We run machining and packing cells in several plants and keep the equipment in service ourselves, repairs included. People still load the lathes and stack the finished boxes, and we can no longer staff two shifts of it. We need a floor-mounted six-axis industrial robot arm that stands between machines, picks up a part with its gripper and sets it down in a chuck or on a pallet. We will equip about 300 cells a year.

The arm is fed from a separate control cabinet. It works in coolant mist and dust. When power fails, no part of it may sink, and it must still know its position when power returns. If a main axis runs into its end of travel at full speed, no main structural part may break.

Our floor plates exist. Each has eight M16 threads, at the corners of two 350 x 294 mm rectangles set at right angles, and two 12 mm pins, 138 mm ahead of the centre and 138 mm to each side. Our grippers have an 80 mm locating bore, six M6 screws on a 92 mm circle, and a 6 mm pin on that circle midway between two screws.

| Need | Target or limit |
|---|---|
| Reach, base axis to wrist centre | 1850 mm |
| Payload, gripper included | 20 kg, centred up to 80 mm ahead of the mounting face and 50 mm off its axis |
| Swing about the base | at least 270° |
| Speed | three main axes at least 110°/s, wrist axes 200°/s |
| Repeatability | ±0.1 mm |
| Mass, for our hoists | at most 300 kg, lifted in one piece |
| Supply | three-phase 380 V, about 9 kW |
| Protection, ambient | IP54, 0 to 45 °C |
| Motor change | on site, arm still bolted down |
| Cost without cabinet | at most €14,000 |

---

**What 20 kg at full stretch asks of the joints**

1. **Proportions.** I set the shoulder 150 mm ahead of the base axis, the lower arm at 785 mm, and the wrist centre 900 mm ahead of the elbow and 175 mm above it. Reach is 150 + 785 + √(900² + 175²) = 1852 mm. The tool face lies 187 mm further on.

2. **A plain serial arm.** A parallel link would let the elbow's motor and reducer (28 kg) sit on the turret. That saves 28 × 9.81 × 0.785 = 216 N m at the shoulder, but adds a rod, pivots and limits on travel. By estimate, the shoulder drive holds the arm without it, and without a balancing spring:

| Axis | Needed at the brief's limits | Motor × ratio, before losses | Drive rated / peak |
|---|---|---|---|
| J1 | no static load; swings about 250 kg m² | 14.3 × 110.5 = 1580 N m | 980 / 2450 N m |
| J2 | about 1430 N m | 14.3 × 144 = 2059 | 1568 / 3900 |
| J3 | about 520 N m | 7.2 × 121 = 871 | 690 / 2000 |
| J4 | about 61 N m | 2.4 × 80 = 192 | 76 / 216 |
| J5 | about 61 N m | 1.27 × 75 = 95 | 65 / 195 |
| J6 | 20 × 9.81 × 0.05 = 10 N m | 1.27 × 50 = 64 | 39 / 98 |

   J2 is the sum of estimated masses and levers: (44 × 0.39 + 41 × 0.85 + 25 × 1.45 + 10 × 1.78 + 20 × 1.97) × 9.81.

3. **Cycloidal reducers on J1 to J3.** A planetary gearhead with three arcminutes of play would let the tool face move 1.6 mm at J2's radius. The cycloidal units also bring the bearings that carry the arm. J1's is rated 7056 N m, against J2's peak plus the 140 kg beyond it: 3900 + 140 × 9.81 × 0.15 = 4106 N m. In a hard start with the arm upright, its push on the shoulder adds about 2800 N × 0.37 m = 1 kN m. J1's own peak of 2450 N m reaches the J2 and J3 bearings as tilt; they are rated 3920 and 2940 N m.

4. **One cheek, with the arm on one side and the motor on the other.** J2's motor draws out sideways with its input gear, and so does J3's. A fork round the arm would need a second bearing and cover the shoulder pocket, where the leads enter the arm. The elbow brings the forearm back into the plane of the base axis.

5. **Aluminium castings.** Bought motors and reducers already weigh 133 kg of the estimated 272. If half the remaining 139 kg is castings, iron of the same section would add over 110 kg and break the hoist limit. The forearm is a tube 120 mm across with a 7 mm wall. With J3's peak moment taken at its hatch and the window on the tension side, stress is 2,000,000 × 64 / 2.54 million = 50 MPa, without counting the hatch frame; A356-T6 yields at about 165 MPa. Fatigue at the window's corners has yet to be worked out.

**Fourteen leads through a turning base**

6. **J1's motor stands off the axis.** An on-axis motor 237 mm long does not fit under the reducer, whose seat is 136 mm above the floor, and it would push the leads outside. A 28-tooth pinion drives a 92-tooth centre gear instead. The bore stays open for a 37 mm bundle in 42 mm bushes.

7. **The leads make one turn before they climb.** Pulled straight through the 182 mm sleeve, they would twist 165 / 0.182 = 907°/m. Coiled in a dish in the base, each has at least 1.1 m free: 150°/m, against a rating of 360°/m.

8. **The harness comes apart.** A coupling in the turret parts the base loom from the arm loom. The wrist motors' plugs lie behind a forearm hatch. A damaged loom or wrist motor is changed alone.

**A slim wrist**

9. **Wrist motors lie across the forearm, just behind the wrist.** Moved back to the elbow, their 3.5 kg would save only 23 N m at J3 and need long concentric shafts. J5 is driven by three spur gears. J6 is driven by a belt and mitre gears.

10. **Strain-wave reducers on J4 to J6.** They are light; the J5 unit weighs 4.4 kg. J4 uses a hollow component set, so leads pass through it, and one crossed roller bearing rated 3600 N m carries the forearm against J3's 2000 N m peak.

**When an axis runs into its end**

11. **Soft pieces take the blow.** On J1 a steel pin meets a mild steel tongue, 20 mm wide and 26 mm high. The drive's peak puts 2450 / 0.219 = 11 kN on it; with the pin 29 mm past the fillets at its root, it starts to bend at about 26 × 20² / 6 × 235 / 29 = 14 kN. A tongue 26 mm wide would stop a crash with an estimated 49 kN, over the 2 × 3920 / 0.219 = 36 kN that make twice the J2 bearing's rating. At 20 mm I estimate 49 × (20 / 26)² = 29 kN, against 64 kN for the turret's lug. To take up the 830 J of a crash, the pin then travels 830 / 29 = 29 mm instead of 17. That lies past the end of the 330° swing and costs none of it. J2 crushes nylon buffers. J3 crushes a buffer and bends a post.

**Power off, and mist outside**

12. Every motor has a brake. J2's holds 20 × 144 = 2880 N m. Two lithium cells, each with its own diode, keep the encoder counts, so one can be changed while the other holds.

13. Gear rooms have lip seals and O-rings, and covers lie on gaskets or liquid gasket. The lower arm's hatch has neither: the cable way behind it is open at both ends, and the leads rely on their own jackets there. All rooms but J1's are filled to 80% with grease, which leaves air to take up expansion.

**How the pieces are made at 300 a year**

- Nine A356 castings, ordered in T6: sand cast round cores, then milled. Die-casting tools would not pay back at this volume, and welded boxes would need more work on each arm. The shapes carry draft and machining stock.
- Seven spur gears: 42CrMo4 bar bought tempered, bored, ground and hobbed last. This avoids hardening and flank grinding. The estimated flank stress is 580 MPa of the 750 MPa allowed.
- Shafts, sleeves, hubs and flanges: turned.
- Flat covers, brackets and plates: laser-cut sheet, bent where needed.
- Stops and buffers: milled from flat bar, but for J1's stop pin, which is turned.
- Cable dish: vacuum-formed HDPE, which is slippery and needs only a simple tool.
- Bought: motors, reducers, bearings, seals, belt, pulleys, mitre gears, connectors. J1 and J2 share one motor type, J5 and J6 another, so four types of spare cover six axes.

**Order of assembly**

1. Screw the J1 stop into the base. Build the turret with its reducer and centre gear, set it on the base and bolt it from below.
2. Fit the cable sleeve from below and the J1 motor from above.
3. Bolt the J2 reducer to the lower arm and the arm to the cheek. The J2 motor goes in last.
4. Build the elbow aside and bolt it on through a steel seat plate. Add the J3 motor.
5. Build forearm and wrist aside. Tighten the J5 reducer only when the far bearing has centred the wrist.
6. Bolt on the forearm, draw in both looms, coil the base loom, and close the covers.
7. Grease, set the joints to their zero marks, and calibrate.

**Against the brief**

- Reach: met, 1852 mm.
- Payload: not shown yet, even for holding. J5 is the tightest, at about 61 of 65 N m, so its working cycle is to be tested; J2 needs 1430 of 1568. Both have under a tenth to spare on estimated masses, so the parts they carry must be weighed before release. A joint that comes out over its rating needs a stronger drive.
- Swing: met, 330°.
- Speed: met on all axes but J2; the drives are rated for 149, 125, 148, 225, 225 and 360°/s. J6 loses about 5°/s when J5 moves with it. J2 is to be tested: at full stretch, 110°/s takes 1430 × 1.92 = 2.7 kW before losses from a 3 kW motor, so only short passes are likely. If the working cycle asks for more, J2 needs a larger motor.
- Repeatability: to be tested. Play in the J1 gears is about 0.05 mm at the tool face.
- Mass: 272 kg by estimate, to be weighed. That is over my own aim of 250 kg. One eye bolt in the elbow lifts the whole arm.
- Supply: met, if the cabinet holds a 220 V transformer for the motors of J4 to J6; the motor ratings add up to 9.05 kW.
- IP54 and 0 to 45 °C: to be tested.
- Power failure: holding is met, and the cells keep the counts. Beside J2's 2880 N m, the brakes hold 10 × 121 = 1210 at J3, 3.2 × 80 = 256 at J4, 1.5 × 75 = 112 at J5 and 1.5 × 50 = 75 at J6, all above the loads in the table. How far the arm sinks before they close isn't shown: the cabinet must keep the motors' torque on until then, which a power cut under load has to prove.
- Crash: to be tested. The J1 stop's 29 kN × 0.219 m = 6.4 kN m passes largely through the J2 bearing, beyond its rating, and in part through J3's, so both need inspection afterwards. Before release, a trial must show that a crash stays below 36 kN at the J1 stop, and that the tongue still holds the pin if the drive pushes on with its 11 kN: the pin then travels about 830 / (29 - 11) = 46 mm, which bends the tongue nearly square. Reducers of this kind usually bear twice their rated moment for an instant, which is to be confirmed for J2's and J3's. J2's buffer, crushed at an estimated 78 MPa, puts (42 × 25 - 4 × 33) × 78 = 72 kN on arm and turret, and most of that on J2's bearing too. The stress in all three, and the elbow's at J3's stop, must be worked out, and both crashes tried. J4 to J6 have no hard stops.
- Floor plate and gripper: met; the sole and tool flange carry the given patterns.
- Motor change: met, but a hoist must carry the arm before J2's or J3's motor, with its brake, comes out, and the gripper must be taken off or held before J4's, J5's or J6's. J5's motor also needs the gear cover and idler removed, and J6's the belt cover and belt. Loose props can slip, so the hoist holds the arm by a sling round the forearm, close behind the belt cover. Of J2 and J3, the joint that keeps its motor first brings the forearm level or nearly so, with the wrist on the side to which the arm would sink. The sling then takes about 1430 / 1.37 = 1040 N for J2 and 520 / 0.57 = 910 N for J3, a third of the 300 kg that the hoists lift.
- Two-shift life: to be tested, the harness first. At J4 the wrist leads have about 0.49 m free between the elbow's gland and the forearm's tie, so 170° twists them about 350°/m of the 360 allowed.
- Cost: not costed; quotes for 300 a year must be added up against the €14,000 before release. Sand castings, gears without ground flanks and shared motors serve it.

design.py (build123d, millimetres) builds the pieces and their assembly, and ends with product, the parts list, where each made piece names the folder of its shop programs. Its other words: bodies: what moves as one, the first standing still; joins: how the copies of a body hold; joints: a tree, each at 0 in the pose drawn; couples: gears, screws, belts and cables; cables: drawn only; order: each copy with the way it comes from, and how far; show: about six seconds of the product at work; stands: false if it is held, hung or bolted down; mounted: what a wall, door or bench holds; yearly: how many are made in a year; spec: the ratings, loads, sizes and flows of such a product; drives: what moves each axis; tools: tool points with their payload; tolerances: datums, sizes and fits that matter, by piece. Part 1 of 7:

FILE: design.py
"""Six-axis industrial robot arm: 1850 mm reach, 20 kg payload, AC servos, cycloidal main axes and a strain-wave wrist."""

import math
from collections import namedtuple
from contextlib import contextmanager
from functools import cache

from build123d import *


# ---------------------------------------------------------------- axes
SHOULDER_X, SHOULDER_Z = 150, 550  # J2, from J1 and from the floor
ARM_LENGTH = 785  # J2 to J3
ELBOW_RISE = 175  # J3 to the forearm's axis
FOREARM_LENGTH = 900  # J3 to the wrist centre
FLANGE_X = 187  # wrist centre to the tool face
SHOULDER = Pos(SHOULDER_X, 0, SHOULDER_Z)
ELBOW = SHOULDER * Pos(0, 0, ARM_LENGTH)
WRIST = ELBOW * Pos(FOREARM_LENGTH, 0, ELBOW_RISE)
J2_AT, J4_AT = (SHOULDER_X, SHOULDER_Z), (0, ELBOW_RISE)
J3_AT = (0, ARM_LENGTH)

# ---------------------------------------------------------------- shop sizes
DRAFT = 1.5  # of sand castings
STOCK = 3  # machining stock on castings
LEAD = 0.5  # lead-in chamfer of seats
EDGE_BREAK = 0.4  # of the castings' machined faces, and of sheet that is too long to tumble
PLAY, WIDE_PLAY = 0.04, 0.06  # comes off the shaft of a pilot, and of one over 150
FINE_PLAY = 0.02  # comes off an h7 pilot in an H7 seat
PRESS, IDLER_PRESS = 0.01, 0.02  # of a bearing's journal and of a dowel; of the idler's bore on its bearings
THIN, THICK, HEAVY = 1.9, 3.04, 4.76  # stock sheet
GASKET, GASKET_FREE = 1, 1.2  # under the covers, as fitted and as cut
PITCH = {3: 0.5, 4: 0.7, 5: 0.8, 6: 1, 8: 1.25, 10: 1.5, 12: 1.75, 14: 2, 16: 2}
CLEARANCE = {3: 3.4, 4: 4.5, 5: 5.5, 6: 6.6, 8: 9, 10: 11, 12: 13.5, 14: 15.5, 16: 17.5}
HEAD = {3: 5.5, 4: 7, 5: 8.5, 6: 10, 8: 13, 10: 16, 12: 18, 14: 21, 16: 24}  # ISO 4762
SOCKET = {3: 2.5, 4: 3, 5: 4, 6: 5, 8: 6, 10: 8, 12: 10, 14: 12, 16: 14}
KEYS = {12: (4, 4, 16, 2.5), 14: (5, 5, 20, 3), 19: (6, 6, 25, 3.5), 28: (8, 7, 40, 4)}  # DIN 6885 by shaft: width, height, length, depth in the shaft
END_SCREWS = {14: (5, 12, 18, 2), 19: (6, 16, 22, 2), 28: (10, 25, 34, 3)}  # by shaft: DIN 332 thread, length, diameter and thickness of the ISO 7094 washer
SHAFT_CLIPS = {17: (16.2, 1, 2.3), 70: (67, 2.5, 6.6)}  # DIN 471: groove, thickness, width of the ring
BORE_CLIPS = {28: (29.4, 1.2, 2.9), 40: (42.5, 1.75, 3.9), 80: (83.5, 2.5, 7)}  # DIN 472
BEARINGS = {6001: (12, 28, 8), 6203: (17, 40, 12), 6816: (80, 100, 10), 6911: (55, 80, 13), 6914: (70, 100, 16), 11020: (110, 160, 20)}
O_RINGS = {2: (1.5, 3), 3: (2.5, 4)}  # by cord: depth and width of the groove in a shaft
FACE_RINGS = {2: 1.5, 3: 2.3}  # by cord: depth of the recess in a face
CARRIER_SEAL, CARRIER_RECESS, MOTOR_RECESS, RING_RECESS = 93, 99, 135.5, 340  # the O-ring under the carriers of J1 and J3, and the recesses in faces
J2_CARRIER_SEAL, J2_CARRIER_RECESS = 136, 142  # round the J2 motor's pilot
GLAND_M, GLAND_BORE, GLAND_SOCKET, GLAND_HEX, GLAND_LONG, GLAND_THREAD, GLAND_NUT, GLAND_INSERT = 36, 30, 35, 50, 36, 12, (42, 6), (6, 20)  # its socket takes size 29 conduit
Plug = namedtuple("Plug", "m pitch length head socket ring_d ring")  # DIN 908, on a DIN 7603 ring
GREASE_PLUG, DRAIN_PLUG = Plug(10, 1, 8, 14, 5, 14, 1), Plug(14, 1.5, 12, 19, 6, 18, 1.5)
TIE_WIDE, TIE_THICK, TIE_HEAD = 3.6, 1.2, (4.6, 6.4, 6.2)  # cable ties
CARRIER_WASHER = (13, 24, 2.5)  # ISO 7089 M12, under the carrier screws of J1 and J2
ROOT_WASHER = (8.4, 16, 1.6)  # ISO 7089 M8, 300 HV, sunk under the forearm's screws
EYE_M, EYE_THREAD, EYE_SEAT = 16, 30, 37  # the thread and spot face for a DIN 580 eye bolt (700 kg), which is taken out after lifting
ZERO_HOLE = (4, 6)  # diameter and depth; at its zero, a gauge's two pins go into a joint's two holes


def ring(pcd, count, start=0, at=(0, 0)):
    """Places evenly spaced on a pitch circle."""
    return spokes(pcd, [start + 360 * k / count for k in range(count)], at)


def spokes(pcd, angles, at=(0, 0)):
    return [(at[0] + pcd / 2 * math.cos(math.radians(a)), at[1] + pcd / 2 * math.sin(math.radians(a))) for a in angles]


def grid(wide, high, at=(0, 0), r=0):
    """The corners of a rectangle; with r, as an outline with round corners."""
    return [(at[0] + i * wide / 2, at[1] + j * high / 2, *([r] if r else [])) for i, j in ((-1, -1), (1, -1), (1, 1), (-1, 1))]


def mirrored(half):
    """An outline from its half on one side of the first axis."""
    return half + [(a, -b, *r) for a, b, *r in half[::-1] if b]


# ---------------------------------------------------------------- bought drives
Servo = namedtuple("Servo", "frame corner length brake cap_d cap pilot spigot pcd m flange shaft out rotor plug plug_z plug_wide plug_turn lead")
MAIN_MOTOR = Servo(150, 25, 212, 55, 122, 25, 130, 5, 175, 10, 16, 28, 58, 80, 30, -135, 28, 0, 11)  # J1 and J2, 3 kW
ELBOW_MOTOR = MAIN_MOTOR._replace(length=145, brake=45, plug_z=-82, lead=7.5)  # J3, 1.5 kW
ROLL_MOTOR = Servo(80, 16, 135, 35, 70, 25, 70, 3, 90, 5, 8, 19, 35, 42, 54, -69, 26, 180, 7.5)  # J4, 750 W
WRIST_MOTOR = Servo(60, 12, 93, 27, 50, 20, 50, 3, 70, 4, 7, 14, 30, 32, 10, -58, 14, 0, 7)  # J5 and J6, 400 W, with flying leads
MOTOR_SHOULDER, MOTOR_KEY = 1, 3  # the shaft's shoulder over the spigot; key to the shaft's end
ENCODER_LEAD, EARTH_LEAD, BARREL = 5, 3, 12  # diameters of an encoder's cable and of a bonding lead; length of a socket's barrel
CAP_RIBS, CAP_RIB = (-21, 0, 21), (2, 4)  # across the caps of the large motors: places, width and height
GAP = 0.5  # between the parts of a bought unit

# The lay of the harness: for each motor, where its power lead and its encoder lead lie in a bundle
BASE_BUNDLE, ARM_BUNDLE, WRIST_BUNDLE, CONDUIT = 37, 23, 15, 34.5  # the conduit is corrugated PA12 in two halves, size 29: the leads fill 38% of its bore
AROUND = spokes(ARM_BUNDLE - ROLL_MOTOR.lead, [-90, -40, 8, 56, 124, 172, 220, 90])
ARM_LAY = [(ELBOW_MOTOR, (0, 0), AROUND[1]), (ROLL_MOTOR, AROUND[0], AROUND[6]), (WRIST_MOTOR, AROUND[5], AROUND[4]), (WRIST_MOTOR, AROUND[2], AROUND[3])]
ARM_EARTH, ARM_IN_J1 = AROUND[7], spokes(13, [210])[0]  # the bonding lead in the arm's bundle, and that bundle in the J1 sleeve
POWER_IN_J1, (*ENCODERS_IN_J1, EARTH_IN_J1) = spokes(25, [0, 65]), spokes(29, [-42, 110, -70])  # the turret's own leads beside it; the stout ones lie outside in the J1 loop's bends
TURRET_LAY = [(MAIN_MOTOR, (6.5, 0), (0, -8.5)), (MAIN_MOTOR, (-6.5, 0), (0, 8.5))]
ELBOW_LAY = [(ELBOW_MOTOR, (6, 0), (-6, 0)), (ROLL_MOTOR, (0, 6.5), (0, -6.5))]

# Cycloidal units. Stations run from the carrier's face into the unit.
Cycloid = namedtuple("Cycloid", "od body carrier length case flange pcd count m bore")
J1_UNIT = Cycloid(293, 240, 212, 86, (14, 86), (36, 54), 270, 16, 10, 80)  # RV-155C class
J2_UNIT = Cycloid(280, 238, 204, 104, (10, 104), (62, 78), 260, 12, 12, 45)  # RV-160E class
J3_UNIT = Cycloid(244, 190, 176, 93, (23, 93), (48, 65), 226, 12, 10, 45)  # RV-110E class
INPUT_HUB, SUN_D, SUN_WIDE = 42, 25, 24  # the input gear of J2 and J3, whose teeth are at its end
J2_PINS, SPUR_WIDE, CRANK = 40, 12, (30, 20)  # the J2 case's pins, and the spur gears on its three cranks
SUN_TEETH, SPUR_TEETH, SPUR_ANGLES = 20, 72, (90, 210, 330)  # the first stage of J2
SPUR_MODULE, J2_FIRST_STAGE = SUN_D / SUN_TEETH, SPUR_TEETH / SUN_TEETH
J2_CRANKS, SPUR_ROOM = spokes(SPUR_MODULE * (SUN_TEETH + SPUR_TEETH), SPUR_ANGLES), (SPUR_MODULE * (SUN_TEETH + 2 * SPUR_TEETH + 2) + 2 * GAP, SPUR_WIDE + GAP)
J2_DRAW_BOLT, J3_DRAW_BOLT = 100, 150  # hold it on the motor's shaft
CARRIER_PIN, CASE_PIN, CLOCK_PIN = 10, 8, 6  # dowels
PIN_LONG, CLOCK_PIN_LONG, PIN_SHANK, PIN_LAND = 30, 25, 13, 2  # a diamond pin's two lands let its hole lie 0.12 nearer or farther
PIN_COLLAR, COLLAR_SEAT = (14, 3), (15, 3.2)  # its collar lies sunk in the casting, and the mating face traps it there
J1_RATIO, J2_RATIO, J3_RATIO, WAVE_RATIO = 33.62, round(J2_PINS * J2_FIRST_STAGE), 121, 50

# Hollow strain-wave unit, size 32, on J5. Stations run from the flange's rear face to the output
WAVE_OD, WAVE_FLANGE, WAVE_PCD, WAVE_BODY, WAVE_DEPTH = 147, 11, 132, 115, 32.5
WAVE_OUT, WAVE_OUT_D, WAVE_OUT_PCD, WAVE_PROUD = 25, 97, 72, 4
WAVE_IN, WAVE_IN_D, WAVE_IN_PCD, WAVE_SHAFT, WAVE_BORE = 39.5, 54, 45, 44, 36
WAVE_CASE_HOLES, WAVE_OUT_HOLES, WAVE_IN_HOLES = ring(WAVE_PCD, 12, 15), ring(WAVE_OUT_PCD, 12, 15), ring(WAVE_IN_PCD, 6)

# Hollow strain-wave component set, size 32, on J4. It has no output bearing. Stations run from the circular spline's rear face
SPLINE_OD, SPLINE_WIDE, SPLINE_HOLES, SET_BORE = 110, 14, ring(100, 16), 38
CUP_D, CUP_WALL, CUP_LONG, CUP_BOSS, CUP_HOLES = 82, 0.5, 42, (62, 5), ring(50, 12, 15)  # the flexspline
GENERATOR_HUB, GENERATOR_HOLES = 61, ring(46, 6)

# Spur stages: module, teeth
J1_MODULE, J1_PINION, J1_WHEEL = 2, 28, 92
WRIST_MODULE, PINION_TEETH, J4_WHEEL, J5_IDLER, J5_WHEEL = 1.5, 40, 64, 72, 60
WRIST_GEAR_WIDE, WHEEL_WEB = 10, 4
BACKLASH, MITRE_BACKLASH = 0.04, 0.1  # off each gear's teeth
J1_MOTOR_ANGLE = 140
J1_MOTOR_AT = spokes(J1_MODULE * (J1_PINION + J1_WHEEL), [J1_MOTOR_ANGLE])[0]
J4_MOTOR_AT = (WRIST_MODULE * (PINION_TEETH + J4_WHEEL) / 2, ELBOW_RISE)
IDLER_AT = (-WRIST_MODULE * (J5_IDLER + J5_WHEEL) / 2, 0)
J5_MOTOR_AT = (IDLER_AT[0] - WRIST_MODULE * (J5_IDLER + PINION_TEETH) / 2, 0)
BELT_PITCH, BELT_TEETH, BELT_WIDTH, PULLEY_TEETH = 5, 130, 15, 30  # HTD 5M
J6_MOTOR_AT = (-BELT_PITCH * (BELT_TEETH - PULLEY_TEETH) / 2, 0)

# ---------------------------------------------------------------- base (origin: J1 on the floor)
BASE_TOP, BASE_TOP_R, BASE_FOOT_R, BASE_WALL = 140, 176, 186, 10
BASE_ROOF, BASE_DECK, J1_SEAT = 118, 111, 136  # underside of the top and of the hub; face under the reducer's carrier
BASE_HUB_R, BASE_RIB, BASE_RIB_LOW, BASE_RIBS = 112, 14, 14, (45, 90, 135, 225, 270, 315)  # ribs from the hub to the wall
FOOT_HIGH = 20
FOOT = [(60, 60), (160, 60), (197, 132, 30), (197, 172, 14), (172, 197, 14), (132, 197, 30), (60, 160)]
ANCHOR_D, ANCHORS = 18, grid(350, 294) + grid(294, 350)
LOCATING_HOLE, LOCATING_HOLES = (12, 12), [(138, -138), (138, 138)]  # in the sole, for the pins of the user's floor plate
BOX_BACK, BOX_TOP, BOX_HALF = -362, 187, 170
BOX_PLAN = mirrored([(-380, BOX_HALF), (-290, BOX_HALF, 90), (-220, 128, 100), (-158, 121, 60), (-104, 137)])
BOX_WINDOW = grid(296, 140, (0, 92), 14)
BOX_SCREWS = [(y, z) for y in (-150, -50, 50, 150) for z in (12, 172)]
J1_CARRIER_HOLES, J1_PIN_AT = ring(176, 12, 15), (-88, 0)
J1_ZERO = (130, 155)  # heights of the zero marks of base and ring, on the far side
BASE_PLUG_AT, BASE_PLUG_X = (0, 122), 175
DRAIN_X = 40  # where the grease leaves the J1 carrier
BRIDGE_X, BRIDGE_BAR, BRIDGE_POST, BRIDGE_SEAT = -220, (42, 20), (12, 20), 4.5  # the bar, screwed from below onto two cast posts, to which the harness is tied
BRIDGE_SCREWS, BRIDGE_TOP = ring(28, 2, 0, (BRIDGE_X, 0)), BRIDGE_POST[1] + HEAVY
EARTH_X, EARTH_AT = -325, (-25, 40)  # face of the cast lug for the earth lead
STOP_X, STOP_SLOT, STOP_WIDE, STOP_PLAY = -276, 14, 70, 0.1  # the J1 stop lies in a slot, whose walls take the blow
STOP_SCREWS, STOP_PAD = [(STOP_X, -17), (STOP_X, 17)], BOX_TOP - STOP_SLOT
STOP_TAIL, STOP_BACK, STOP_STEP, STOP_ROOT, STOP_NOSE, STOP_LOW, STOP_HIGH = -334, -312, -262, -254, -196, 30, 44
STOP_TONGUE, STOP_FILLET = (20, 26), 7  # width and height; of mild steel: it bends in a crash, but not under the drive's peak
FLOOR_D, FLOOR_SEAT, FLOOR_PCD, FLOOR_COUNT = 360, 7, 332, 6  # the plate that shuts the underside
FLOOR_SCREWS = ring(FLOOR_PCD, FLOOR_COUNT, 180 / FLOOR_COUNT)
GUIDE_R, GUIDE_HIGH, GUIDE_WALL, GUIDE_CORNER, GUIDE_DRAFT, GUIDE_MOUTH_X = 150, 36, 2, 12, 4, -115  # the dish on the floor plate in which the J1 loop lies
GUIDE_STUD, GUIDE_STUDS = (4, 12), [(-10, 0), (30, 0)]  # clinched into the floor plate; off centre, so that the dish fits one way only
GUIDE_WASHER, GUIDE_NUT = (4.3, 12, 1), (7, 3.2, 6.6, 5)  # ISO 7093 M4; ISO 10511 M4: width and height of its hexagon, and of its collar
LOOP_R, LOOP_ENTRY_R, LOOP_ROLL = 130, 115, 52  # the J1 loop at the dish's wall, and before it; the bundle's roll in the base's tie, which its climb takes out
SLEEVE_D, SLEEVE_BORE, SLEEVE_FLANGE, SLEEVE_TOP, SLEEVE_HOLES = 60, 50, (96, 5), 288, ring(80, 4, 45)
SLEEVE_SEAL, J4_SLEEVE_SEAL = 8, 5  # the O-ring of a sleeve, over its flange
BUSH_BORE, J4_BUSH_BORE, BUSH_LONG, BUSH_PRESS = 42, 25, 12, 0.1  # the nylon bush in which the leads leave a sleeve, at both ends of J1's

# Connector plate, as (y, z)
REAR_PLATE, REAR_PLATE_AT = (336, 182), (0, 93)
CONNECTOR, CONNECTOR_FOOT, CONNECTOR_BACK, CONNECTOR_CUT, CONNECTOR_PITCH = (140, 43, 29), 5, 18, (112, 35), (130, 32)  # size 24 B
POWER_AT, SIGNAL_AT = (50, 60), (50, 122)
EARTH_WASHER = (5.3, 10, 0.6)  # DIN 6797
CONNECTOR_SCREWS = grid(*CONNECTOR_PITCH, POWER_AT) + grid(*CONNECTOR_PITCH, SIGNAL_AT)
BOARD, BOARD_PITCH, BOARD_AT, STANDOFF = (84, 80, 1.6), (76, 72), (-88, 100), 10
BOARD_POSTS, BOARD_HEADER, BOARD_CORNER = grid(*BOARD_PITCH, BOARD_AT), (0, -31), 3
CELLS, CELL_PEGS, CELL_PEG_D = [(-26, 24), (-26, 4)], [(2.75, 6), (49.23, -6)], 2.6  # plus pins of two Keystone 2460 holders, and the pegs from there

# J1 ring: carries the reducer's case under the turret
RING_LOW, RING_LUG, RING_BAND, RING_TOP = 142, 167, 192, 221
RING_LOW_R, RING_R, RING_ROOM_R, RING_SPIGOT, RING_LUG_WIDE = 173, 190, 156, 332, 30
RING_PCD, RING_COUNT, RING_SCREW_SEAT = 358, 16, 171
RING_HOLES = ring(RING_PCD, RING_COUNT, 180 / RING_COUNT)
RING_SEAT = J1_SEAT + J1_UNIT.flange[0]
RING_PIN_AT = (-181, 0)
RING_NOTCH, RING_NOTCH_AT, RING_NOTCH_Y = (10, 16), (59, 170), -161  # the milled flat beside a lug on the near side

# ---------------------------------------------------------------- turret (origin: J1 on the floor)
TURRET_R, TURRET_TOP, TURRET_LEDGE, TURRET_WALL = 202, 424, 267, 10
TURRET_KNEE, TURRET_CROWN_R = 335, 138
HUMP, HUMP_Y = [(-172, 283, 66), (140, 283, 10), (60, 427, 50), (-172, 427, 76)], -160  # the swelling behind the cover
SLOPE_ANGLE, SLOPE_DRAFT, SLOPE_TOP_X = 55, 1.1, 76
SLOPE_FOOT_X = SLOPE_TOP_X + (TURRET_TOP - TURRET_LEDGE) / math.tan(math.radians(SLOPE_ANGLE))
SLOPE_FOOT = Vector(SLOPE_FOOT_X, -210, TURRET_LEDGE - 4)  # where its draft starts
STOP_LUG = mirrored([(165, 105), (208, 30, 40), (241, 22, 20)])
STOP_PIN_AT, STOP_PIN_HEAD, STOP_PIN_SHANK, STOP_PIN_PRESS = (219, 0), (24, 16), (22, 39), 0.05
CHEEK_R, CHEEK_NEAR, CHEEK_FAR, CHEEK_FOOT_X, CHEEK_LEAN, CHEEK_FLARE = 148, -48, 45, 205, 42, 60
J2_FACE = 10  # the J2 carrier's seat in the cheek
J2_CARRIER_HOLES = spokes(176, [a + b for a in (0, 90, 180, 270) for b in (-20, 0, 20)])
J2_PIN_AT, J2_SCREW_SEAT = spokes(172, [34])[0], 29.5
J2_ZERO = (-25, -110)  # y of the zero marks of turret and lower arm, at the rear
J1_MOTOR_Z, J1_GEAR_Z, J1_GEAR_WIDE = 343, 234, 18
J1_BEARING_Z, J1_SEAL_Z, TURRET_FLOOR = 260, 272, 284
WAVE_SPRING, WAVE_SPRING_HIGH, WAVE_SPRING_WAVES = (93, 99, 0.5), 2.2, 4  # over the centre bearing's outer ring, which slides in its seat
# The reducer's input runs on one ball bearing, 110 from the centre bearing: the two take the 5 minutes of tilt that their seats' errors can add up to.
J1_GEAR_HOLES, J1_GEAR_RECESS, J1_INPUT_D, J1_INPUT_PILOT = ring(104, 6), 7, 120, 90
J1_PINION_HUB, J1_PINION_ROOM = 46, 36
COVER_Y = -204
TURRET_COVER = [(-165, 295, 55), (166, 295, 24), (86, 405, 42), (-165, 405, 55)]
TURRET_WINDOW = [(-151, 309, 41), (138, 309, 10), (79, 391, 28), (-151, 391, 41)]
TURRET_RIB, TURRET_RIB_ANGLE = 28, 225  # a half-round rib, which feeds the window's rear corner from the floor
TURRET_COVER_SCREWS = [(-110, 399), (-159, 350), (-110, 301), (-7, 301), (20, 301), (136, 315), (81, 391), (20, 399), (-7, 399)]
TURRET_GLAND_AT, ANCHOR_Z = (2, 351), 338
ANCHOR_SCREWS = [(44, ANCHOR_Z + 8), (44, ANCHOR_Z - 8)]
MOTOR_GLAND_AT = (42, 345)  # on the far side
BUFFER, BUFFER_PITCH, BUFFER_SEAT, BUFFER_M = (42, 25, 16), (26, 13), 2.5, 3  # the heads lie 10.5 under the face: so far it may be crushed
REAR_BUFFER_AT, REAR_BUFFER_Z = (-41, -127), 422
FRONT_BUFFER_AT, FRONT_PAD_HIGH = (-179, -115), 10  # along, across and over the slope
ANCHOR_X, ANCHOR_FOOT, ANCHOR_LEG, ANCHOR_HIGH, ANCHOR_BEND_R, ANCHOR_TIE = 28, 30, 80, 38, 5, 68  # the cable anchor behind the cover
J1_VENT = ("+Y", TURRET_R, (0, 248))  # side, station and place of the plug that lets air and old grease out
J2_VENT_LEAN, J2_VENT_Y = -32.5, 21  # from the top of the room between the J2 motor and its reducer, out of the cheek's back
TURRET_EARTH_Y, TURRET_EARTH_AT = -130, (-60, 328)  # behind the cover
ARM_PLUG, ARM_PLUG_BACK, ARM_PLUG_EARS, ARM_PLUG_PITCH = (42, 32, 46), 12, (76, 16, 4), 64  # the plug break of the arm's harness, behind the cover
ARM_PLUG_Y, ARM_PLUG_AT = -70, (16, ANCHOR_Z)
ARM_PLUG_SCREWS = ring(ARM_PLUG_PITCH, 2, 0, ARM_PLUG_AT)
TURRET_EYE_AT, TURRET_EYE_Z = (SHOULDER_X, 24), SHOULDER_Z + CHEEK_R - 1.5  # lifts the turret with the base

# ---------------------------------------------------------------- lower arm (origin: J2)
SHOULDER_R, SHOULDER_POCKET, SHOULDER_FLOOR = 143, 236, -130
SHOULDER_BACK = J2_FACE - J2_UNIT.flange[1]
ELBOW_R, ELBOW_POCKET, ELBOW_FLOOR, ELBOW_BACK, J3_FACE = 112, 194, -163, -115, -135
ARM_EDGE = [(105, 120), (91, 190), (88, 290), (88, 430), (90, 560), (97, 670)]  # half width, height
ARM_ROWS = [  # height, outer face, half width of that face, inner face
    (-160, -134, 135, None), (-80, -168, 134, None), (20, -191, 124, -76), (120, -196, 92, -88), (210, -190, 69, -99), (310, -186, 66, -105),
    (410, -194, 66, -113), (510, -217, 67, -136), (610, -239, 70, -158), (700, -243, 81, -156), (795, -233, 103, -140), (850, -217, 106, None), (910, -193, 106, None)]
ARM_HOLLOW = [  # height, outer face, inner face, half width
    (70, -187, -129, 80), (140, -187, -128, 84), (220, -181, -110, 80), (310, -178, -112, 79), (410, -186, -120, 79), (510, -208, -144, 80), (595, -227, -163, 80), (680, -235, -166, 74), (730, -232, -166, 66)]
ARM_CROWN, ARM_BEVEL = 11, 36
ARM_PADS, ARM_PAD, ARM_PAD_PITCH = [(196, -195), (621, -245)], (74, 28), 44  # height and face of the two tapped pads
HATCH_AT, HATCH_Y, HATCH = (0, 307), -189, (80, 87)
HATCH_SCREWS = grid(62, 70, HATCH_AT)
ARM_RIB, ARM_RIBS_Z = (22, 9), [ARM_PADS[0][0], HATCH_AT[1], 640]  # width and height of the ribs that feed the pads and the hatch frame from the flanks
ARM_STOP_Z, ARM_STOP_X, ARM_STOP_Y = (168, 225), 95, (-152, -110)
J3_STOP_AT, J3_PAD_Y, J3_PAD, J3_PAD_Z = (-9, 634), -127, (126, 76), 648  # the stop that the elbow's lugs meet, and its pad
J3_STOP, J3_POST, J3_STOP_SEAT = (108, 44, 24), (18, 69), 7.5  # foot; width and height of the post, which bends in a crash
J3_STOP_SCREWS = [(-38, 0), (38, 0)]
J3_BUFFER, J3_BUFFER_Z, J3_BUFFER_SEAT, J3_BUFFER_SCREWS = (20, 44, 16), 59, 3, [(0, -15), (0, -5)]  # on both sides of the post's tip, where the lugs leave the housing
J3_BIG_HOLES = spokes(126, [a + b for a in (90, 210, 330) for b in (-12, 12)])
J3_SMALL_HOLES = spokes(156, [a + b for a in (90, 210, 330) for b in (-31, -19.5, 19.5, 31)])
SHOULDER_PLUG_AT, ELBOW_PLUG_AT, J3_PIN_AT = (2, -89), (0, ARM_LENGTH - 65), (0, ARM_LENGTH + 79)
J3_GREASE_WAY = (-151, -142)
SEAT_PLATE_D = ELBOW_POCKET - 16  # the pocket's floor is a steel plate, painted like the arm, on which the heads bear
J3_ZERO = (-125, -56)  # y of the zero marks of lower arm and elbow, at the rear
ARM_EARTH_Y, ARM_EARTH_AT = -126, [(13, 297), (13, 317)]  # behind the hatch
BRACKET_FOOT, BRACKET_TONGUE, BRACKET_TOP, BRACKET_AT = -140, -174, 104, (5, 79)
BRACKET_SCREWS, BRACKET_BASE = grid(58, 18, BRACKET_AT), (72, 32)
TONGUE_WIDE, TONGUE_LONG, TONGUE_LEAN, TONGUE_X, TIE_PITCH, TIE_D = 40, 90, 19, 10, (23, 25), 4.5
ELBOW_BRACKET_Y, ELBOW_BRACKET_AT, ELBOW_BRACKET_SEAT = -227, (0, 670), -236
ELBOW_BRACKET_SCREWS, ELBOW_BRACKET_BASE, ELBOW_TONGUE = grid(58, 19, ELBOW_BRACKET_AT), (72, 32), 85
BEND_R = 3

# ---------------------------------------------------------------- elbow housing (origin: J3)
J3_SEAT = J3_FACE + J3_UNIT.flange[1]
ELBOW_BOSS_R, J3_MOTOR_Y, J3_MOTOR_BOSS_R = 127, 55, 100
ELBOW_FRONT, BARREL_R, BARREL_REAR_R, BARREL_STEP = 176, 103, 94, (101, 122)
ELBOW_BOX_BACK, ELBOW_BOX_FRONT, ELBOW_BOX_TOP, ELBOW_BOX_NEAR, ELBOW_BOX_FAR = -14, 101, 253, -88, 28
ELBOW_WEB = [(ELBOW_FRONT, 162), (ELBOW_FRONT, 78, 25), (62, -77), (48, -66), (157, 86, 10), (157, 162)]
ELBOW_WEB_EDGE = [(-102, 84), (-80, 14)]  # where its near edge slopes, as (y, z)
J3_LUGS = [(82, 142, 13, 24), (-133, 153, 12, 34)]  # J3 when the lug meets its buffer; its reach, and its thickness at tip and root
J3_LUG_Y, J3_LUG_ROOT, J3_COLLAR_R, J3_COLLAR_ENDS = -100, 105, 132.5, (4, 120)  # the collar ties the two lugs together
J3_LUG_HOLE = (-72, 5)
J3_VENT = ("-X", -102.5, (0, 0))
J4_MOTOR_X, J4_WALL_X, J4_GEAR_X, J4_SEAT, J4_SPLINE_X = 67, 78, 84.5, 128, 132
J4_INPUT_BEARING, J4_INPUT_X, J4_INPUT_LIP, J4_INPUT_RELIEF = 6911, 99, (74, 3), 86  # the two bearings of the J4 wheel, in a housing that also holds the circular spline
J4_INPUT_JOURNAL, J4_INPUT_SEAT, J4_INPUT_WIDE = BEARINGS[J4_INPUT_BEARING]
J4_INPUT_CLIP = J4_INPUT_X + 2 * J4_INPUT_WIDE
J4_BEARING, J4_BEARING_X, J4_SHOULDERS = 11020, 158, (122, 149)  # the one bearing of the forearm, with crossed rollers
J4_JOURNAL, J4_BEARING_SEAT, J4_BEARING_WIDE = BEARINGS[J4_BEARING]
J4_CLAMP_X, CLAMP_GAP = J4_BEARING_X + J4_BEARING_WIDE, 0.5  # ring and flange bear on its face, and stand clear of housing and hub
J4_RING_OD, J4_RING_THICK, J4_RING_SEAT, J4_RING_HOLES = 192, 10, 6.5, ring(174, 8, 22.5)
J4_HUB_X, J4_HUB_END, J4_HUB_ROOM = 153, 175, 85
J4_HUB_SEAL, J4_HUB_SEAL_X = (120, 150, 12), J4_BEARING_X - CLAMP_GAP  # DIN 3760, between the grease and the J4 bearing
J4_HUB_SKIRT, J4_HUB_NOSE = (SPLINE_OD + 2, 11), (2, 4)  # bore and length of the skirt that its lip runs on; rise and length of the lead-in
J4_CUP_X, J4_CUP_PILOT, J4_WEB_X = J4_SPLINE_X + CUP_LONG, (72, 2), 189  # the flange's web lies between the flexspline and the sleeve
J4_FLANGE_D, J4_FLANGE_X, J4_REGISTER, J4_FLANGE_HOLES = 150, 190, (116, 4), ring(96, 12)
J4_SLEEVE_D, J4_SLEEVE_BORE, J4_SLEEVE_FLANGE, J4_SLEEVE_END, J4_SLEEVE_HOLES = 35, 29, (76, 4), 64, ring(66, 4, 45)
J4_SLEEVE_LONG = J4_WEB_X - J4_SLEEVE_END
J4_TAB, J4_TAB_X = (14, 30), ELBOW_FRONT - 6  # carries the zero mark
J4_SEAL_X = J4_WALL_X - 7.5
J4_FILL, J4_VENT = ("+Y", J4_MOTOR_AT[0] + 53, (90, ELBOW_RISE)), ("+Z", ELBOW_RISE + BARREL_REAR_R, (87, 0))  # grease goes in at the pinion, and out over the wheel
J4_PINION_END = J4_GEAR_X + WRIST_GEAR_WIDE + 0.5 - J4_MOTOR_X
GLAND_PLATE, GLAND_PITCH, GLAND_WINDOW, ELBOW_GLAND_AT = (80, 62), (60, 47), 54, (46, 188)
ELBOW_COVER_AT, ELBOW_COVER, ELBOW_COVER_PITCH = (-28, 193), (104, 108), (92, 96)
ELBOW_WINDOW = grid(78, 80, (-26, 193), 12)
ELBOW_TOP_HOLES = [(12, -76), (53, -76)]
ELBOW_EYE_AT = (22, -5)  # over the centre of gravity, with all axes at zero: the robot hangs plumb from it
ELBOW_FLAT = grid(143, 94, (46.5, 182), 14)  # under the gland plate, and on into the barrel
ELBOW_EARTH_X, ELBOW_EARTH_AT = 60, [(-34, 220), (-52, 220)]  # behind the rear cover
GROMMET_AT, GROMMET = (-12, 180), (30, 24, 37, 2.2)  # hole, bore, flange and its thickness

# ---------------------------------------------------------------- forearm (origin: the wrist centre)
ROOT_X, ROOT_THICK, ROOT_R = J4_FLANGE_X - FOREARM_LENGTH, 30, 80
TUBE_R, TUBE_WALL, ROOT_BORE = 60, 7, 92
ROOT_PCD, ROOT_COUNT = 134, 10
ROOT_HOLES = ring(ROOT_PCD, ROOT_COUNT, 90)
ROOT_SEAT, ROOT_CUTTER, ROOT_SEAT_R = 28.5, (63, 12), 58  # the screws' seats, which a T-slot cutter reaches round the flange
ROOT_PIN_AT = (69, 0)
ROOT_TAB, ROOT_TAB_AT = (22, 30), (ROOT_X + 13, -ROOT_R - 5)  # carries the zero mark of J4
J5_TAB, J5_TAB_TOP = 16, 79  # and those of J5
FLUTE_R, FLUTE_END = 12, -606
TUBE_PADS, TUBE_PAD_Z = [-425, -295], 64
LOBES = [(0, 92), (IDLER_AT[0], 78), (J5_MOTOR_AT[0], 64)]  # outline of the gear case: centre, radius
RAISED_LOBES, RIDGE = [(0, 63), (IDLER_AT[0], 66), (J5_MOTOR_AT[0], 44)], (-190, 0, 29)
GEAR_CASE_Y, NEAR_CHEEK_Y, NEAR_HUB_Y, FORK_X = -100, -73, -56, -106
GEAR_RIM_Y, GEAR_LOBE_Y, GEAR_RIDGE_Y, COVER_WALL = -120, -127, -134, 4.5
GEAR_COVER_SCREWS = mirrored([(87, 0), (44, 75), (-50, 72.5), (-146, 58), (-241, 0)])
GEAR_PLUG_AT = (-98, -47)
GEAR_COVER_PINS, GEAR_COVER_PIN, GEAR_COVER_SLIP = [(-222, 42), (85.5, 9)], 4, 0.3  # pressed into the forearm; they guide the cover past the gears
GEAR_VENT_AT, GEAR_VENT_Z = (-156, -109), 61.5
J5_OUT_Y, J5_MOTOR_Y = -51.5, -90
J5_UNIT_Y = J5_OUT_Y - WAVE_OUT
J5_SEAT, J5_GEAR_Y = J5_UNIT_Y + WAVE_FLANGE, J5_UNIT_Y - WAVE_IN - WHEEL_WEB
J5_PINION_END = J5_MOTOR_Y - J5_GEAR_Y + 0.5
FAR_CHEEK_Y, BELT_CASE_Y, BELT_COVER_Y, FAR_CHEEK_R = 58, 77, 120, 72
BELT_CASE_END, BELT_CASE_R, BELT_FLANGE_Y = -262, 59, BELT_CASE_Y + 7
BELT_COVER_SCREWS = mirrored([(66, 0), (20, 63), (-90, 61), (-200, 56), (-296, 41)])
MOTOR_WINDOW, MOTOR_WINDOW_R = (64, 86), 16
MOTOR_PLATE = mirrored([(46, 41, 4), (-45, 40, 28)])  # of J6
MOTOR_PLATE_SCREWS = mirrored([(37.5, 34), (-37.5, 16)])  # the front ones lie outside the belt's runs
MOTOR_PLATE_SLIDE, MOTOR_PLATE_HOOK = 1.5, (-38, 0)  # each way, and the hole by which a spring balance pulls the belt taut
J5_FLANGE_D, J5_FLANGE_THICK, J5_FLANGE_SCREWS = 100, 8, grid(76, 36)  # holds the J5 motor at its centre distance
LEAD_HATCH, LEAD_HATCH_AT, LEAD_HATCH_Y, LEAD_WINDOW = (170, 80), (-420, 0), 62, (146, 56)  # on the far side, over the wrist motors' plugs
LEAD_HATCH_SCREWS = mirrored([(x, 34) for x in (-77, 0, 77)])
TRAY, TRAY_Y, TRAY_POST = mirrored([(-352, 44, 4), (-400, 44, 10), (-469, 23, 4)]), -22, 12  # the plate, on three cast posts, to which leads and couplings are tied
TRAY_SCREWS = mirrored([(-362, 0), (-452, 18)])
COUPLING = (15, 56)  # a mated M12 plug and socket
LEAD_TIE_AT, PLUG_TIES_AT, TRAY_TIE_PITCH = (-464, 0), [(-380, z) for z in (33, 11, -33, -11)], 12
FOREARM_EARTH_Y, FOREARM_EARTH_AT = -20, (-482, 18)
IDLER_HUB, IDLER_LIP, IDLER_FOOT, IDLER_BEARING_Y = 40, 1.5, 16, -104

# ---------------------------------------------------------------- wrist (origin: the wrist centre)
BARREL_Y, WRIST_R, WRIST_WALL_Y, WRIST_ROOM, WRIST_RELIEF, WRIST_SWING = 50, 64, -41.5, 82, 164, 206
NOSE_R, NOSE_X, NOSE_BORE = 62, 116, 96
J6_X, J6_FLANGE, J6_OUT_X, J6_OD, J6_BODY, J6_PILOT = 128, 15, 168, 122, 103, 84
J6_OUT_D, NECK_STEP, J6_HUB_D, SKIRT = 80, 86, 32, 3  # skirt: how far a flange reaches over the output that centres it
HOUSING_MARK_X, TOOL_MARK_X = 122, 176
MITRE_FILL, MITRE_VENT = ("-Z", -WRIST_R, (0, 0)), ("+Z", WRIST_R, (0, 0))  # the plugs of the mitre gears' room
CLIP_SCREWS, CLIP_SEAT = [(x, 0) for x in (32, 57, 82)], -60  # under the wrist, for the clips of the user's hose
J6_HOLES = ring(112, 16, 11.25)
TOOL_D, TOOL_SPIGOT, TOOL_SPIGOT_HIGH, TOOL_RECESS, TOOL_FLOOR = 102, 80, 4, 66, 182
TOOL_TURN = -13
TOOL_HOLES, TOOL_PIN_AT = ring(92, 6, TOOL_TURN + 30), spokes(92, [180 + TOOL_TURN])
TOOL_SCREWS = spokes(52, [TOOL_TURN + a + b for a in (0, 180) for b in (-40, 0, 40)])
TRUNNION_HOLES, TRUNNION_D, TRUNNION_SEAT, TRUNNION_BEARING_Y, TRUNNION_FLANGE = ring(90.5, 6, 30), 70, 100, 61, 6

MITRE_MODULE, MITRE_TEETH, MITRE_FACE, MITRE_HUB, MITRE_BORE = 1.5, 24, 8, 30, 12
MITRE_FRONT, MITRE_SCREW, MITRE_BACK, MITRE_END, MITRE_TAIL = 13.5, 26, 32, 112, 14  # from the wrist centre, and the tail's diameter
MITRE_BEARINGS, MITRE_KEYS, MITRE_SHOULDER = (42, 64), (23, 95), 22
MITRE_JOURNAL, MITRE_SEAT, MITRE_WIDE = BEARINGS[6203]
MITRE_CLIP, NECK_D, NECK_END, NECK_LIP = MITRE_BEARINGS[1] + MITRE_WIDE, 52, 34, 35
MITRE_SEAL, MITRE_NOSE = (MITRE_SHOULDER, NECK_LIP, 7), (1.2, 2.6)  # DIN 3760, flush in each neck; rise and length of its lead-in on the shaft's shoulder
J6_HUB_X, J6_HUB_SEAT, J6_HUB_ROOM = MITRE_CLIP + 4, MITRE_END + 0.5, 20  # the wave generator, between the shaft's shoulder and its end screw
PULLEY_Y, PULLEY_HUB, PULLEY_FLANGE, PULLEY_FACE = 84, (33, 8), (51, 1.5), 17


# ================================================================ features
# A side is "+X" to "-Z", or "+S" for the turret's slope and "+V" for the J2 vent. A station is measured along its axis;
# places across it are (x, y) on Z, (x, z) on Y and (y, z) on X.
SLOPE = Plane(Rot(0, SLOPE_ANGLE, 0) * Rot(SLOPE_DRAFT, 0, 0))
SLOPE_FACE = SLOPE_FOOT.dot(SLOPE.z_dir)
FRONT_PAD = SLOPE_FACE + FRONT_PAD_HIGH
VENT = Plane(Rot(0, J2_VENT_LEAN, 0))
J2_VENT = ("+V", SHOULDER.position.dot(VENT.z_dir) + CHEEK_R + 1, (SHOULDER.position.dot(VENT.x_dir), J2_VENT_Y))
AXES = {"X": (Vector(1, 0, 0), Vector(0, 1, 0), Vector(0, 0, 1)), "Y": (Vector(0, 1, 0), Vector(1, 0, 0), Vector(0, 0, 1)),
        "Z": (Vector(0, 0, 1), Vector(1, 0, 0), Vector(0, 1, 0)), "S": (SLOPE.z_dir, SLOPE.x_dir, SLOPE.y_dir), "V": (VENT.z_dir, VENT.x_dir, VENT.y_dir)}
CUT, KEEP, LOOSE = Mode.SUBTRACT, Mode.INTERSECT, Mode.PRIVATE
FEATURES = []  # the machined features of the pieces built so far, for their programs


def sign(side):
    return -1 if side[0] == "-" else 1


def spot(side, station, at=(0, 0)):
    n, a, b = AXES[side[-1]]
    return n * station + a * at[0] + b * at[1]


def across(side, station):
    n, a, b = AXES[side[-1]]
    return Plane(n * station, x_dir=a, z_dir=a.cross(b))


def facing(side, station, at=(0, 0), turn=0):
    """The place of a piece whose z looks out of that side."""
    n, a, _ = AXES[side[-1]]
    return Plane(spot(side, station, at), x_dir=a, z_dir=n * sign(side)).location * Rot(0, 0, turn)


def corners(points):
    """For each corner (a, b) or (a, b, radius) of an outline: where its arc starts, passes and ends, and its centre."""
    for before, (a, b, *r), after in zip(points[-1:] + points[:-1], points, points[1:] + points[:1]):
        p = Vector(a, b)
        if not r or not r[0]:
            yield p, None, p, None
            continue
        u, v = (Vector(*before[:2]) - p).normalized(), (Vector(*after[:2]) - p).normalized()
        half, inward = math.acos(u.dot(v)) / 2, (u + v).normalized()
        centre = p + inward * (r[0] / math.sin(half))
        yield p + u * (r[0] / math.tan(half)), centre - inward * r[0], p + v * (r[0] / math.tan(half)), centre


def sketch(points):
    """The face inside an outline."""
    if not isinstance(points, list):
        return points
    bends, edges = list(corners(points)), []
    for (start, middle, end, _), (following, *_) in zip(bends, bends[1:] + bends[:1]):
        if middle is not None:
            edges.append(Edge.make_three_point_arc(start, middle, end))
        if (following - end).length > 1e-6:
            edges.append(Edge.make_line(end, following))
    return Face(Wire(edges))


def circle(d, at=(0, 0)):
    return Face(Wire.make_circle(d / 2, Plane((*at, 0))))


def prism(outline, axis, start, end, mode=Mode.ADD, taper=0):
    """An outline drawn out from one station to another; with taper it narrows on the way."""
    way, on = AXES[axis[-1]][0] * math.copysign(1, end - start), across(axis, start)
    if not taper:
        return extrude(on * sketch(outline), abs(end - start), dir=way, mode=mode)
    solid = on * extrude(sketch(outline), abs(end - start), taper=taper, mode=LOOSE)
    return add(solid if (solid.center() - on.origin).dot(way) > 0 else solid.mirror(on), mode=mode)


def drafted(outline, axis, low, high, mode=Mode.ADD, taper=DRAFT):
    """An outline on the parting, drawn both ways with draft."""
    return add(prism(outline, axis, 0, low, LOOSE, taper) + prism(outline, axis, 0, high, LOOSE, taper), mode=mode)


def roofed(low, high, half, swap=False):
    """A slab's section from low to high, whose two faces fall away from the parting by the draft."""
    fall = half * math.tan(math.radians(1.1))
    points = [(low, 0), (low + fall, -half), (high - fall, -half), (high, 0), (high - fall, half), (low + fall, half)]
    return [(b, a) for a, b in points] if swap else points


def revolved(profile, axis="Z", at=(0, 0), mode=Mode.ADD):
    """A profile of (radius, station) turned about an axis."""
    n, a, b = AXES[axis[-1]]
    seam, origin = (a * 3 + b * 4) / 5, spot(axis, 0, at)
    return revolve(Plane(origin, x_dir=seam, z_dir=seam.cross(n)) * sketch(profile), Axis(origin, n), mode=mode)


def rod(d, axis, start, end, at=(0, 0), mode=Mode.ADD):
    return prism(circle(d, at), axis, start, end, mode)


def blend(builder, radius, where=lambda edge: True):
    """Rounds the edges in which the last feature met the body."""
    fillet([edge for edge in builder.edges(Select.NEW) if where(edge)], radius)


def blend_at(builder, radius, *places):
    """Rounds the edges that pass nearest to those places."""
    fillet([min(builder.edges(), key=lambda edge: edge.distance_to(place)) for place in places], radius)


@contextmanager
def machined():
    """The features in this block are cut from the piece together."""
    first = len(FEATURES)
    yield
    add([solid for feature in FEATURES[first:] for solid in feature["solids"]], mode=CUT)


def note(kind, name, side, solids, **sizes):
    FEATURES.append(dict(kind=kind, name=name, side=side, solids=solids, **sizes))


def flat(name, side, station, top, box):
    """A milled face: all above the station goes, within box = (a0, b0, a1, b1)."""
    a0, b0, a1, b1 = box
    note("flat", name, side, [prism([(a0, b0), (a1, b0), (a1, b1), (a0, b1)], side, station, top, LOOSE)], floor=station, top=top, box=box)


def pocket(name, side, outline, floor, top):
    note("pocket", name, side, [prism(outline, side, floor, top, LOOSE)], outline=outline, floor=floor, top=top)


def bore(name, side, d, floor, top, at=(0, 0), cored=0, boss=0, fit=False, lead=True, in_line=False):
    """A milled round recess. cored: the diameter that is open already; boss: a spigot left standing; fit: a seat for a pilot, bearing or seal, with a lead-in unless the pilot has it;
    in_line: it is bored from the other side, in the set-up of the seat that it lines up with."""
    mouth = [(d / 2, top - sign(side) * LEAD), (d / 2 + LEAD, top)] if fit and lead else [(d / 2, top)]
    recess = revolved([(boss / 2, floor), (d / 2, floor), *mouth, (boss / 2, top)], side, at, LOOSE)
    note("bore", name, side, [recess], d=d, floor=floor, top=top, at=at, cored=cored, boss=boss, fit=fit, lead=fit and lead, in_line=in_line)


def holes(kind, name, side, station, places, profile, **sizes):
    hole = revolved(profile, mode=LOOSE)
    note(kind, name, side, [facing(side, station, at) * hole for at in places], top=station, places=places, **sizes)


def point(d, angle=140):
    """How far a drill's point runs ahead of its full diameter."""
    return d / 2 / math.tan(math.radians(angle / 2))


def drilled(name, side, station, places, d, depth, above=0, ream=False, angle=140):
    """Holes of full diameter from the station down to depth; above: metal that may stand over the station."""
    profile = [(0, above), (d / 2, above), (d / 2, -depth), (0, -depth - point(d, angle))]
    holes("ream" if ream else "drill", name, side, station, places, profile, d=d, depth=depth, above=above)


def sunk(name, side, station, places, d, above):
    """Counterbores or spot faces whose floor is the station."""
    holes("sink", name, side, station, places, [(0, above), (d / 2, above), (d / 2, 0), (0, 0)], d=d, depth=0, above=above)


def tapped(name, side, station, places, m, depth, pitch=None, drill=None, angle=140):
    """Threads down to depth, in holes drilled three pitches deeper, or to the depth given."""
    pitch = pitch or PITCH[m]
    core, drill = round(m - pitch + 0.01, 1), drill or depth + 3 * pitch
    profile = [(0, 0), (m / 2, 0), (m / 2, -depth), (core / 2, -depth), (core / 2, -drill), (0, -drill - point(core, angle))]
    holes("tap", name, side, station, places, profile, d=core, m=m, pitch=pitch, thread=depth, depth=drill, above=0)


def plug_hole(name, side, station, at, depth, thread=0, plug=GREASE_PLUG, angle=140):
    tapped(name, side, station, [at], plug.m, thread or plug.length + 2 * plug.pitch, plug.pitch, depth, angle)


def eye_thread(side, station, at):
    sunk("Seat of the lifting eye", side, station, [at], EYE_SEAT, 3)
    tapped("Lifting eye", side, station, [at], EYE_M, EYE_THREAD, drill=EYE_THREAD + 4)


def back_faced(name, side, station, places, d, wide):
    """Seats that look away from that side, each cut by a T-slot cutter that stands at its place."""
    note("back", name, side, [rod(d, side, station, station - sign(side) * wide, at, LOOSE) for at in places], top=station, places=places, d=d, wide=wide)


def sealing_level(side, face, cord):
    """The floor of an O-ring's recess in a face."""
    return face - sign(side) * FACE_RINGS[cord]


def seal_recess(name, side, d, cord, face, at=(0, 0), cored=0):
    """The recess in which an O-ring is squeezed between two faces."""
    bore(name, side, d, sealing_level(side, face, cord), face, at, cored)


def motor_recess(joint, side, face, at=(0, 0), cored=0):
    seal_recess(f"Recess of the {joint} motor's O-ring", side, MOTOR_RECESS, 2, face, at, cored)


def pin_holes(name, side, station, places, d, depth):
    drilled(name, side, station, places, d - PRESS, depth, ream=True)


def collar_seat(name, side, face, places):
    sunk(name, side, face - sign(side) * COLLAR_SEAT[1], places, *COLLAR_SEAT)


def zero_hole(joint, side, station, at):
    drilled(f"Zero mark of {joint}", side, station, [at], *ZERO_HOLE, above=1, ream=True)


def earth_threads(side, station, places):
    tapped("Earth screws", side, station, places, 5, 9)


def moved(places, by):
    return [(a + by[0], b + by[1], *r) for a, b, *r in places]


def between(pair, shift=(0, 0)):
    (a, b), (c, d) = pair
    return (a + c) / 2 + shift[0], (b + d) / 2 + shift[1]


def motor_holes(motor, at=(0, 0)):
    return ring(motor.pcd, 4, 45, at)


def shoulder_z(motor):
    return motor.spigot + MOTOR_SHOULDER


def case_holes(unit, at=(0, 0)):
    return ring(unit.pcd, unit.count, 0, at)


def case_pin(unit, turn=0):
    """The pin hole in a case's flange, midway between two screws."""
    return spokes(unit.pcd, [turn + 1.5 * 360 / unit.count])


def keyway(shaft, middle):
    """The closed seat of a parallel key on the +x side of a shaft along z."""
    wide, _, long, deep = KEYS[shaft]
    pocket("Keyway", "+X", grid(wide, long, (0, middle), wide / 2), shaft / 2 - deep, shaft / 2 + 1)


def hub_way(shaft):
    """How far a hub's keyway reaches from the axis."""
    _, high, _, deep = KEYS[shaft]
    return shaft / 2 - deep + high + 0.3


def keyed_bore(shaft, start, end):
    prism(grid(hub_way(shaft), KEYS[shaft][0], (hub_way(shaft) / 2, 0)), "Z", start, end, CUT)


def chamfered(section, size=LEAD):
    """An anticlockwise section of (radius, z), with its square outside corners broken."""
    points = []
    for before, at, after in zip(section[-1:] + section[:-1], section, section[1:] + section[:1]):
        u, v = Vector(*before) - Vector(*at), Vector(*after) - Vector(*at)
        if at[0] and abs(u.dot(v)) < 1e-6 and v.cross(u).Z > 0 and min(u.length, v.length) > 2.5 * size:
            points += [tuple(Vector(*at) + w.normalized() * size)[:2] for w in (u, v)]
        else:
            points.append(at)
    return points


def steps(*rows):
    """A stepped outline from rows of (diameter, from, to), as (radius, z)."""
    return [(d / 2, z) for d, *ends in rows for z in ends]


def turned(outside, inside):
    """A turned blank about z, from its outside and inside outlines, each listed upward."""
    section = chamfered(outside + inside[::-1])
    note("turned", "Blank", "+Z", [], section=section)
    return revolved(section)


def groove(name, d, start, wide, mouth):
    """A ring groove down to diameter d, from the face of diameter mouth."""
    reach = mouth / 2 + math.copysign(0.2, mouth - d)
    note("groove", name, "+Z", [], d=d, start=start, wide=wide, mouth=mouth)
    revolved([(d / 2, start), (reach, start), (reach, start + wide), (d / 2, start + wide)], mode=CUT)


def clip_groove(d, start, clips):
    """The groove of a circlip that stands on start."""
    bottom, thick, _ = clips[d]
    groove("Circlip groove", bottom, start, thick + (0.1 if thick < 2 else 0.15), d)


def seal_groove(d, middle, cord):
    deep, wide = O_RINGS[cord]
    groove("O-ring groove", d - 2 * deep, middle - wide / 2, wide, d)


def flank(module, teeth, r, backlash=BACKLASH):
    """Half the angle that an involute tooth takes at radius r."""
    pitch, pressure = module * teeth / 2, math.radians(20)
    angle = math.acos(min(1, pitch * math.cos(pressure) / r))
    return (math.pi * module / 2 - backlash) / (2 * pitch) + math.tan(pressure) - pressure - math.tan(angle) + angle


def toothed(module, teeth, start, end):
    """Cuts 20 degree involute teeth, one of them on +x."""
    pitch = module * teeth / 2
    tip, root = pitch + module, pitch - 1.25 * module
    radii, edges = (root, (root + tip) / 2, tip + 0.1), []
    for k in range(teeth):
        def at(r, side, tooth=k):
            angle = 2 * math.pi * tooth / teeth + side * flank(module, teeth, r)
            return Vector(r * math.cos(angle), r * math.sin(angle))
        edges += [Edge.make_three_point_arc(*[at(r, side) for r in radii]) for side in (-1, 1)]
        edges += [Edge.make_line(at(radii[2], -1), at(radii[2], 1)), Edge.make_line(at(root, 1), at(root, -1, k + 1))]
    note("teeth", "Teeth", "+Z", [], module=module, teeth=teeth, start=start, end=end)
    prism(Face(Wire.make_circle(tip + 2), [Wire(edges)]), "Z", start - 0.5, end + 0.5, CUT)


def tip_d(module, teeth):
    return module * (teeth + 2)


def pierced(d, places, start, end, mode=CUT):
    """Plain holes along z."""
    add([rod(d, "Z", start, end, at, LOOSE) for at in places], mode=mode)


def hexagon(across_flats):
    return ring(across_flats / math.cos(math.radians(30)), 6)


# ================================================================ castings
# Each has a skin (the outside as cast, with its stock) and rooms (the cores, with their prints).
@cache
def base_skin():
    with BuildPart() as box:
        prism(BOX_PLAN, "Z", -STOCK, BOX_TOP, taper=1.1)
        fillet([e for e in box.edges().group_by(Axis.Z)[-1] if abs(e.center().Y) > 100], 6)
        prism([(BOX_BACK - 5.5, -10), (-400, -10), (-400, 200), (BOX_BACK - 1.3, 200)], "Y", -200, 200, CUT)
        revolved([(0, BASE_TOP - 4), (BASE_TOP_R - 6, BASE_TOP - 4), (RING_R + 48, BOX_TOP + 4), (0, BOX_TOP + 4)], mode=CUT)
    with BuildPart() as foot:
        prism(FOOT, "Z", -STOCK, FOOT_HIGH + 1, taper=2)
        fillet(foot.edges().group_by(Axis.Z)[-1], 3)
    with BuildPart() as skin:
        revolved([(0, -STOCK), (BASE_FOOT_R, -STOCK), (BASE_TOP_R, BASE_TOP + STOCK), (0, BASE_TOP + STOCK)])
        add(box.part)
        blend_at(skin, 30, *[(x, y, BASE_TOP / 2) for x, y in spokes(BASE_TOP_R + BASE_FOOT_R, (-135, 135))])
        add([Rot(0, 0, turn) * foot.part for turn in (0, 90, 180, 270)])
        blend(skin, 8, lambda e: e.bounding_box().min.Z > FOOT_HIGH)
    return skin.part


@cache
def base_rooms():
    r = BASE_FOOT_R - BASE_WALL
    with BuildPart() as room:
        prism(mirrored([(BOX_BACK + 14, BOX_HALF - 11, 8), (-293, BOX_HALF - 11, 80), (-218, 117, 120), (-100, 107)]), "Z", BASE_WALL, BOX_TOP - 11)
        revolved([(0, BASE_ROOF), (BASE_TOP_R - 13, BASE_ROOF), (RING_R + 58, BOX_TOP), (0, BOX_TOP)], mode=CUT)
        prism(grid(120, STOP_WIDE + 28, (STOP_ROOT - 44, 0), 12), "Z", STOP_PAD - 10, BOX_TOP, CUT)
        prism(grid(36, STOP_WIDE, (STOP_X, 0), 16), "Z", STOP_PAD - 38, BOX_TOP, CUT)
        rod(2 * (BASE_HUB_R + 20), "Z", BASE_DECK - 8, BOX_TOP, mode=CUT)
        revolved([(0, -40), (r - 1, -40), (r, -STOCK), (r - 8, BASE_ROOF, 14), (BASE_HUB_R + 12, BASE_ROOF, 8), (BASE_HUB_R, BASE_DECK - 2, 8), (SLEEVE_D / 2 - STOCK, BASE_DECK - 2), (SLEEVE_D / 2 - STOCK - 1, 175), (0, 175)])
        prism(grid(110, 28, (130, 0), 6), "Z", BASE_DECK - 2, BASE_TOP, CUT)  # rib round the drain
        rib = prism([(BASE_HUB_R - 4, BASE_TOP), (BASE_HUB_R - 4, BASE_DECK - 2), (r + 2, BASE_RIB_LOW), (r + 2, BASE_TOP)], "Y", -BASE_RIB / 2, BASE_RIB / 2, LOOSE)
        add([Rot(0, 0, turn) * rib for turn in BASE_RIBS], mode=CUT)
        prism(grid(18, EARTH_AT[1] + 9, (EARTH_AT[0], (EARTH_AT[1] + 9) / 2), 4), "X", EARTH_X - 2, EARTH_X + 17, CUT)
        for at in BRIDGE_SCREWS:
            revolved([(0, 0), (BRIDGE_POST[0] / 2 + 1.5, 0), (BRIDGE_POST[0] / 2, BRIDGE_POST[1]), (0, BRIDGE_POST[1])], "Z", at, CUT)
        lug = prism(grid(34, 20, (FLOOR_PCD / 2 + 7, 0), 9), "Z", -STOCK, FLOOR_SEAT + 16, LOOSE)
        add([Rot(0, 0, 360 * (k + 0.5) / FLOOR_COUNT) * lug for k in range(FLOOR_COUNT)], mode=CUT)
        prism(BOX_WINDOW, "X", BOX_BACK + 30, BOX_BACK - 45)
    return [room.part]
